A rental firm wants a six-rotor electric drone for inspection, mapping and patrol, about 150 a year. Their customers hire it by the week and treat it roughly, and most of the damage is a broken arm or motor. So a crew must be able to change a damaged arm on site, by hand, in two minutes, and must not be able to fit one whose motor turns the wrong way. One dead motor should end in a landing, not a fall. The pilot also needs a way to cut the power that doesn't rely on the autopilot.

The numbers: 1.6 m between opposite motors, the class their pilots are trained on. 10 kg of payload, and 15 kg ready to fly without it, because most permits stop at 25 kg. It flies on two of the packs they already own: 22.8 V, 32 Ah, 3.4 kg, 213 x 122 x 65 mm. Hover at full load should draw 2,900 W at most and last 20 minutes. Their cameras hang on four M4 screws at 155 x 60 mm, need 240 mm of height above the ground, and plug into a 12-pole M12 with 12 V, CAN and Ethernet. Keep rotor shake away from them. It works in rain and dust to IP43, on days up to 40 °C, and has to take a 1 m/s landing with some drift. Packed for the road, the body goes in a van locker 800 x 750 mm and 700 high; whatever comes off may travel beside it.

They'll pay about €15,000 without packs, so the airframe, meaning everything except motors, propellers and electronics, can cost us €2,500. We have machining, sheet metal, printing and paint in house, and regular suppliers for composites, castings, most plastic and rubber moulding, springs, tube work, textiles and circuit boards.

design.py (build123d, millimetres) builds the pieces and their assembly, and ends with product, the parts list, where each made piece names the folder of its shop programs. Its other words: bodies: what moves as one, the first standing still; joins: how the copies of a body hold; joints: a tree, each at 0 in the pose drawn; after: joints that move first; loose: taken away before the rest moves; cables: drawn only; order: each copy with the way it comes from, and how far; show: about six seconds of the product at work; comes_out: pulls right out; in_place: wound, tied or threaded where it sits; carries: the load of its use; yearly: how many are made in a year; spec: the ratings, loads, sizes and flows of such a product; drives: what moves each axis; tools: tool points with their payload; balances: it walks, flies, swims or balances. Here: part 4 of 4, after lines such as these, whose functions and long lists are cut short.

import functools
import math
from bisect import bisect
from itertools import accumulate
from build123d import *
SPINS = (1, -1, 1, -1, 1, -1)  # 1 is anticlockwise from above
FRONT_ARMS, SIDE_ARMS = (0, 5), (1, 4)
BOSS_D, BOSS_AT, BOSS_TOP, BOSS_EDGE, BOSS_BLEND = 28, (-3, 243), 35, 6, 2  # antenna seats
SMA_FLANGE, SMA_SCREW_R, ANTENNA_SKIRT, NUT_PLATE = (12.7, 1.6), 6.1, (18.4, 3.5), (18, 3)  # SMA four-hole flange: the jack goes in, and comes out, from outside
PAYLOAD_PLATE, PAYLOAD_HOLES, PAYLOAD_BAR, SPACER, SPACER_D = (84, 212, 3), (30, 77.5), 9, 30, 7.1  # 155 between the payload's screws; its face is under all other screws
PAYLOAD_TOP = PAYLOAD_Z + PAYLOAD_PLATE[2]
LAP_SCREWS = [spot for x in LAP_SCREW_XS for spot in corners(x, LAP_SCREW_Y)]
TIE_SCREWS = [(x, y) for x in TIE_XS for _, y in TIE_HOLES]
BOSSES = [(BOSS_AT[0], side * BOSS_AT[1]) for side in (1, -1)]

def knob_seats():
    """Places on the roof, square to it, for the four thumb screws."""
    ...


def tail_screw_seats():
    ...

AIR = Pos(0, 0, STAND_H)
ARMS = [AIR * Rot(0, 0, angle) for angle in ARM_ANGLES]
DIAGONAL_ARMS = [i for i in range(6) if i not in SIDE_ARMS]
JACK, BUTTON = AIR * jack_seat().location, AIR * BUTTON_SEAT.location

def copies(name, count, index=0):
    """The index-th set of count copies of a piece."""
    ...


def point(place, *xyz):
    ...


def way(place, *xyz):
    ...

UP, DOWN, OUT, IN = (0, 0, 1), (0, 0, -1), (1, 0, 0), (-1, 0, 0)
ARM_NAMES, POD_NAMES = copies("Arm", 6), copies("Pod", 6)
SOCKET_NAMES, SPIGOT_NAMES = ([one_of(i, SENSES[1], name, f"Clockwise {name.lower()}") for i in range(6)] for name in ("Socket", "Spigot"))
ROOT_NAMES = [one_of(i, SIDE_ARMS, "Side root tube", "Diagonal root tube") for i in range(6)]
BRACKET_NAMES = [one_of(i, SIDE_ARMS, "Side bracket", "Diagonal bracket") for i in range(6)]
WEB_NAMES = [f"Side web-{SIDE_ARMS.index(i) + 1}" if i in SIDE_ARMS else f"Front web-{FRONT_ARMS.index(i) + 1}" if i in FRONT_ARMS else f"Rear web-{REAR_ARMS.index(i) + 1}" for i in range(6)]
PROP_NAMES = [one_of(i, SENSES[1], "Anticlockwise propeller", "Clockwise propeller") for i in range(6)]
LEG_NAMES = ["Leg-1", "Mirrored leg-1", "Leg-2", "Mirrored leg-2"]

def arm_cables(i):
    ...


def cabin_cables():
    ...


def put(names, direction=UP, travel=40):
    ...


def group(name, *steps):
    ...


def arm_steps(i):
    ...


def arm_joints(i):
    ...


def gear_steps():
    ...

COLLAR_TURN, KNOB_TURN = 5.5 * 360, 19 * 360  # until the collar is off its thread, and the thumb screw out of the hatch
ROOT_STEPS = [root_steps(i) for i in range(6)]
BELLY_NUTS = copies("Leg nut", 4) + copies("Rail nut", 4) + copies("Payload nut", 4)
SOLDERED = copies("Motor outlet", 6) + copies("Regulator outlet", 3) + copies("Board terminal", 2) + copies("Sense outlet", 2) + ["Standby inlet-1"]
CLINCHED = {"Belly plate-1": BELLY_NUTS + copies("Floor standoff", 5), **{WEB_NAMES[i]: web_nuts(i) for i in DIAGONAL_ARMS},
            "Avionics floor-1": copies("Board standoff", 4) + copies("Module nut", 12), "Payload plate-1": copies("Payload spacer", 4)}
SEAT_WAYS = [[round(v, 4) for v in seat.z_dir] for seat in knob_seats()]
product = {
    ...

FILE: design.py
    "joins": [  # glue is toughened epoxy on metal and on the primed cups, and polyurethane on the other plastics, rubber and foam; nose band, gasket, breather, receiver and controller pads are self-adhesive
        *[join for i, n in enumerate(range(1, 7)) for join in (
            [ROOT_NAMES[i], SOCKET_NAMES[i], "glue"],
            *[[c, other, "glue"] for c in copies("Bracket eye", 2, i) for other in (ROOT_NAMES[i], BRACKET_NAMES[i], WEB_NAMES[i])], [WEB_NAMES[i], BRACKET_NAMES[i], "glue"],
            [f"Socket dowel-{n}", SOCKET_NAMES[i], "glue"], [f"Root dowel-{n}", BRACKET_NAMES[i], "glue"],
            [f"Root grommet-{n}", ROOT_NAMES[i], "press"], [f"Arm grommet-{n}", f"Neck liner-{n}", "press"],  # foam, pushed in by hand
            [SPIGOT_NAMES[i], ARM_NAMES[i], "glue"], [f"Key pin-{n}", SPIGOT_NAMES[i], "press"],
            [POD_NAMES[i], f"Neck liner-{n}", "overmould"], [POD_NAMES[i], ARM_NAMES[i], "glue"], *[[f"Pod rivet-{n}", other, "crimp"] for other in (ARM_NAMES[i], POD_NAMES[i])],
            *[[c, POD_NAMES[i], "press"] for c in copies("Post sleeve", 4, i)],
            *[[f"{kind} plug-{n}", f"Speed controller-{n}", "press"] for kind in ("Drive", "Phase")],  # sprung contacts and a latch, plugged by hand
            *[[c, f"Contact carrier-{2 * n - 1}", "press"] for c in copies("Power jack", 2, i) + [f"Signal jack-{n}"]],
            *[[c, f"Contact carrier-{2 * n}", "press"] for c in copies("Power pin", 2, i) + [f"Signal pin-{n}"]])],
        ["Belly plate-1", "Belly cushion-1", "glue"], ["Belly cushion-1", "Fuselage-1", "glue"], ["Hatch frame-1", "Hatch-1", "glue"],
        ["Tail stalk-1", "Fuselage-1", "glue"], ["Satellite receiver-1", "Tail stalk-1", "glue"], ["Hatch gasket-1", "Fuselage-1", "glue"], ["Breather-1", "Fuselage-1", "glue"], ["Nose band-1", "Fuselage-1", "glue"],
        *[[c, "Fuselage-1", "crimp"] for c in copies("Rivet nut", 4)], *[[c, "Fuselage-1", "glue"] for c in copies("Antenna plate", 2)],
        *[[c, "Fuselage-1", "snap"] for c in copies("Stub plug", 12)],
        *[[WEB_NAMES[i], WEB_NAMES[k], "glue"] for k in SIDE_ARMS for i in (k - 1, k + 1)],
        *[[f"Leg rail-{k // 2 + 1}", name, "clamp"] for k, name in enumerate(LEG_NAMES)],
        *[[c, sheet, "press"] for sheet, names in CLINCHED.items() for c in names],  # self-clinching
        *[[c, "Distribution board-1", "solder"] for c in SOLDERED],
        *[[c, other, "glue"] for c in copies("Controller damper", 4) for other in ("Avionics floor-1", "Flight controller-1")],
        *[[c, "Battery tray-1", "glue"] for c in copies("Battery pad", 2) + copies("Stop pad", 4)],
        *[[f"Battery plug-{n}", f"Battery socket-{n}", "press"] for n in (1, 2)],  # sprung contacts, plugged by hand
        *[[c, other, "tie"] for k, c in enumerate(copies("Strap", 4)) for other in (f"Battery-{k // 2 + 1}", "Battery tray-1")],  # closed by hook and loop
        *[[f"Tee-{k + 1}", name, "glue"] for k, name in enumerate(LEG_NAMES)],  # it cures with the skid in place
        *[[f"{colour} sleeve-{n}", f"Skid-{n}", "glue"] for colour in ("Red", "Black") for n in (1, 2)],
        *[[c, f"Skid-{k % 2 + 1}", "press"] for k, c in enumerate(copies("Skid plug", 4))],
    ],
    "joints": [
        *[joint for i in range(6) for joint in arm_joints(i)],
        *[{"name": f"thumb screw {k + 1}", "type": "screw", "on": "frame", "moves": f"thumb screw {k + 1}", "at": point(AIR * seat.location, 0, 0, 0),
           "axis": SEAT_WAYS[k], "pitch": 0.7, "range": [0, KNOB_TURN], "comes_out": True} for k, seat in enumerate(knob_seats())],
        {"name": "hatch", "type": "slide", "on": "frame", "moves": "hatch", "at": point(AIR, 0, 0, 100), "axis": [0, 0, 1], "range": [0, 80], "loose": True,
         "after": {f"thumb screw {n}": KNOB_TURN for n in range(1, 5)}},
    ],
    "drives": [{"joint": f"rotor {n}", "by": [f"Motor stator-{n}", f"Motor bell-{n}"], "rated": 2.0, "peak": 2.9, "speed": 19800, "brake": False} for n in range(1, 7)],
    "tools": [{"on": "Payload plate-1", "at": point(AIR, 0, 0, PAYLOAD_TOP - SPACER), "payload_kg": 10}],
    "balances": True,
    # 45.6 V, 65 A in hover, 180 A peak: two packs in series > anti-spark plugs (the isolator) > 8 AWG > bolted lugs > distribution board.
    #   The 200 A main switch is the series link; the plus lead passes the current sensor. The switch closes over 0.3 s, which charges 6,400 uF with 1 A.
    #   Rotors 1 to 6, 30 A peak each, to which the controllers are limited: 40 A fuse on the board > XT60 outlet > 14 AWG > 40 A coupling contacts >
    #   drive plug > 60 A speed controller in the pod > phase plug > motor. They need no encoder and no brake. Throttle: flight controller > screened lead > coaxial contact > drive plug.
    #   A short in one arm (1200 A) opens its own fuse in 2 ms, and the other five fly on: the switch trips only when 800 A last 20 ms, which that fuse bears for 5.
    # 22.8 V standby, 0.7 A: the lower pack > the switch's live stud > standby inlet > 2 A fuse > the 5 V regulator beside the radio. It is live whenever that pack is plugged in.
    # 5 V, 2 x 3 A: that regulator, and a second on a fused outlet of the bus > flight controller, which feeds and reads the satellite receiver and the current sensor.
    #   Radio: 5 V on its own lead from the standby regulator, past the flight controller; two coaxial leads > the antennas on the strakes, clear of the metal in the cabin.
    # 12 V, 3 A: a regulator on a fused XT30 outlet > payload socket, which also has CAN from the flight controller and Ethernet to the radio.
    # Stop: the button in the tail and the radio's kill output each open the main switch, without the flight controller. The switch lives on its live stud,
    #   and latches open until the button is cycled; the radio stays alive on standby. The button starts no rotor: the pilot arms them by radio, from outside the rotors' ring.
    # Packs: nothing in them opens under load. Each sends its cell voltages and temperature by CAN > signal pins of its plug > flight controller, which also reads
    #   the bus and the lower pack at the board's two sense outlets. It won't arm on packs 0.5 V apart, and returns when the weakest cell falls to 3.55 V.
    # A lost link or a low pack never stops the rotors: the aircraft holds, returns and lands; without a satellite fix it lands where it is.
    # If a motor dies, the flight controller idles the opposite one, gives up heading and lands.
    # Grey leads hold all the cores of their device. Between grommet and drive plug the leads are taut; the 60 of slack that lets a carrier be drawn out lies in the tubes, and isn't drawn
    "cables": [c for i in range(6) for c in arm_cables(i)] + cabin_cables(),
    "order": [  # each harness goes in finished, plug first, with its carrier; the other leads with the piece that they are soldered to
        {"put": ["Fuselage-1"]}, put("Nose band-1", IN, 80),
        *[put(f"Rivet nut-{k + 1}", direction, 15) for k, direction in enumerate(SEAT_WAYS)],
        *[{"put": [f"Antenna plate-{k + 1}"], "path": [[0, 0, NUT_PLATE[1] - BOSS_TOP], [0, math.copysign(90, y), 0]]} for k, (x, y) in enumerate(BOSSES)],
        put("Payload socket-1", way(JACK, *UP), 20), {"put": ["Socket nut-1"], "path": [[130 * v for v in way(JACK, *DOWN)], [0, 0, 150]]},
        put("Stop button-1", OUT, 25), {"put": ["Button nut-1"], "path": [[-200, 0, 0], [0, 0, 150]]}, put("Breather-1", DOWN, 10),
        group("belly", {"put": ["Belly plate-1"]}, put(BELLY_NUTS, UP, 25), put(copies("Floor standoff", 5), DOWN, 20),
              put("Belly cushion-1", UP, 20)),
        put("@belly", DOWN, 20),
        *[step for i in (*DIAGONAL_ARMS, *SIDE_ARMS) for step in ROOT_STEPS[i][0]], put(copies("Deck screw", len(LAP_SCREWS)), UP, 150),
        group("board", {"put": ["Distribution board-1"]}, put(SOLDERED, UP, 10)),
        group("avionics", {"put": ["Avionics floor-1"]}, put(CLINCHED["Avionics floor-1"], DOWN, 15),
              put("@board", UP, 20), put(copies("Board screw", 4), UP, 30), put(copies("Controller damper", 4), UP, 10), put("Flight controller-1", UP, 20),
              put(["Radio receiver-1", *copies("Avionics regulator", 2), "Payload regulator-1", "Current sensor-1", "Main switch-1"], UP, 20),
              put(copies("Module screw", 12), UP, 45)),
        put("@avionics", UP, 280), put(copies("Floor screw", 5), UP, 280),
        *gear_steps(),
        group("mount", {"put": ["Payload plate-1"]}, put(copies("Payload spacer", 4), UP, 35), put(copies("Payload damper", 4), DOWN, 10), put(copies("Payload pillar", 4), UP, 40)),
        put("@mount", DOWN, 45), put(copies("Payload washer", 4), DOWN, 15), put(copies("Payload screw", 4), DOWN, 50),
        put("Support ring-1", UP, 200), put(copies("Ring screw", 6), UP, 200), put(copies("Battery socket", 2), UP, 200), put(copies("Socket screw", 4), UP, 200),
        *[{"put": copies("Cable lug", 2, k), "path": [[0, 0, 3], [shift, 0, 0], [0, 0, 250]]} for k, shift in enumerate((12, -4))], put(copies("Lug screw", 4), UP, 250),
        put(copies("Deck tie", 2), UP, 150), put(copies("Tie screw", len(TIE_SCREWS)), UP, 150),
        *[step for bracket, socket in ROOT_STEPS for step in socket],
        group("tray", {"put": ["Battery tray-1"]}, put(copies("Battery pad", 2) + copies("Stop pad", 4), UP, 30)),
        put("@tray", UP, 210), put(copies("Tray screw", 4), UP, 200),
        put("Tail stalk-1", UP, 30), put("Satellite receiver-1", UP, 15), put("Tail cap-1", UP, 25),
        *[put(f"Tail screw-{k + 1}", way(seat.location, *UP), 10) for k, seat in enumerate(tail_screw_seats())],
        put("Hatch gasket-1", UP, 10), put(copies("Antenna jack", 2), UP, 15), put(copies("Antenna screw", 8), UP, 15), put(copies("Antenna", 2), UP, 15),
        *[step for i in range(6) for step in arm_steps(i)],
        put(PROP_NAMES, UP, 20), put(copies("Propeller disc", 6), UP, 10), put(copies("Propeller screw", 24), UP, 20),
        # The straps are threaded through the tray on the bench, and only closed here
        put(copies("Battery", 2), UP, 200), {"put": copies("Strap", 4), "in_place": "threaded"}, put(copies("Battery plug", 2), UP, 180),
        group("lid", {"put": ["Hatch-1"]}, put("Hatch frame-1", DOWN, 40)),
        put("@lid", UP, 50), *[put(f"Thumb screw-{k + 1}", direction, 15) for k, direction in enumerate(SEAT_WAYS)],
    ],
    "show": [{"move": {f"rotor {i + 1}": spin * turns * 360 for i, spin in enumerate(SPINS)}, "seconds": seconds, "steady": True}
             for turns, seconds in ((1, 1.5), (4, 2), (10, 2.5))],
    "carries": [{"on": ["Payload plate-1"], "newtons": 98}],
    "spec": {"grams": 15000,
             "size": [None, None, 620], "volts": 45.6, "watts": 2900, "ip": 43,
             "loads": [{"on": "Motor plate-2", "newtons": 110, "way": [0, 0, 1]},  # a rotor's share of 27 kg at 2.5 g
                       {"on": "Motor plate-3", "newtons": 30, "way": way(ARMS[2], 0, 1, 0)},  # a push on a motor from the side
                       {"on": "Belly plate-1", "newtons": 1060},  # a landing at 4 g
                       {"on": "Belly plate-1", "newtons": 1185, "way": way(AIR, -1, 0, -2)},  # the same with forward drift, at a friction of 0.5
                       {"on": "Battery-1", "newtons": 100, "way": [-1, 0, 0]}]},  # a pack at 3 g
}
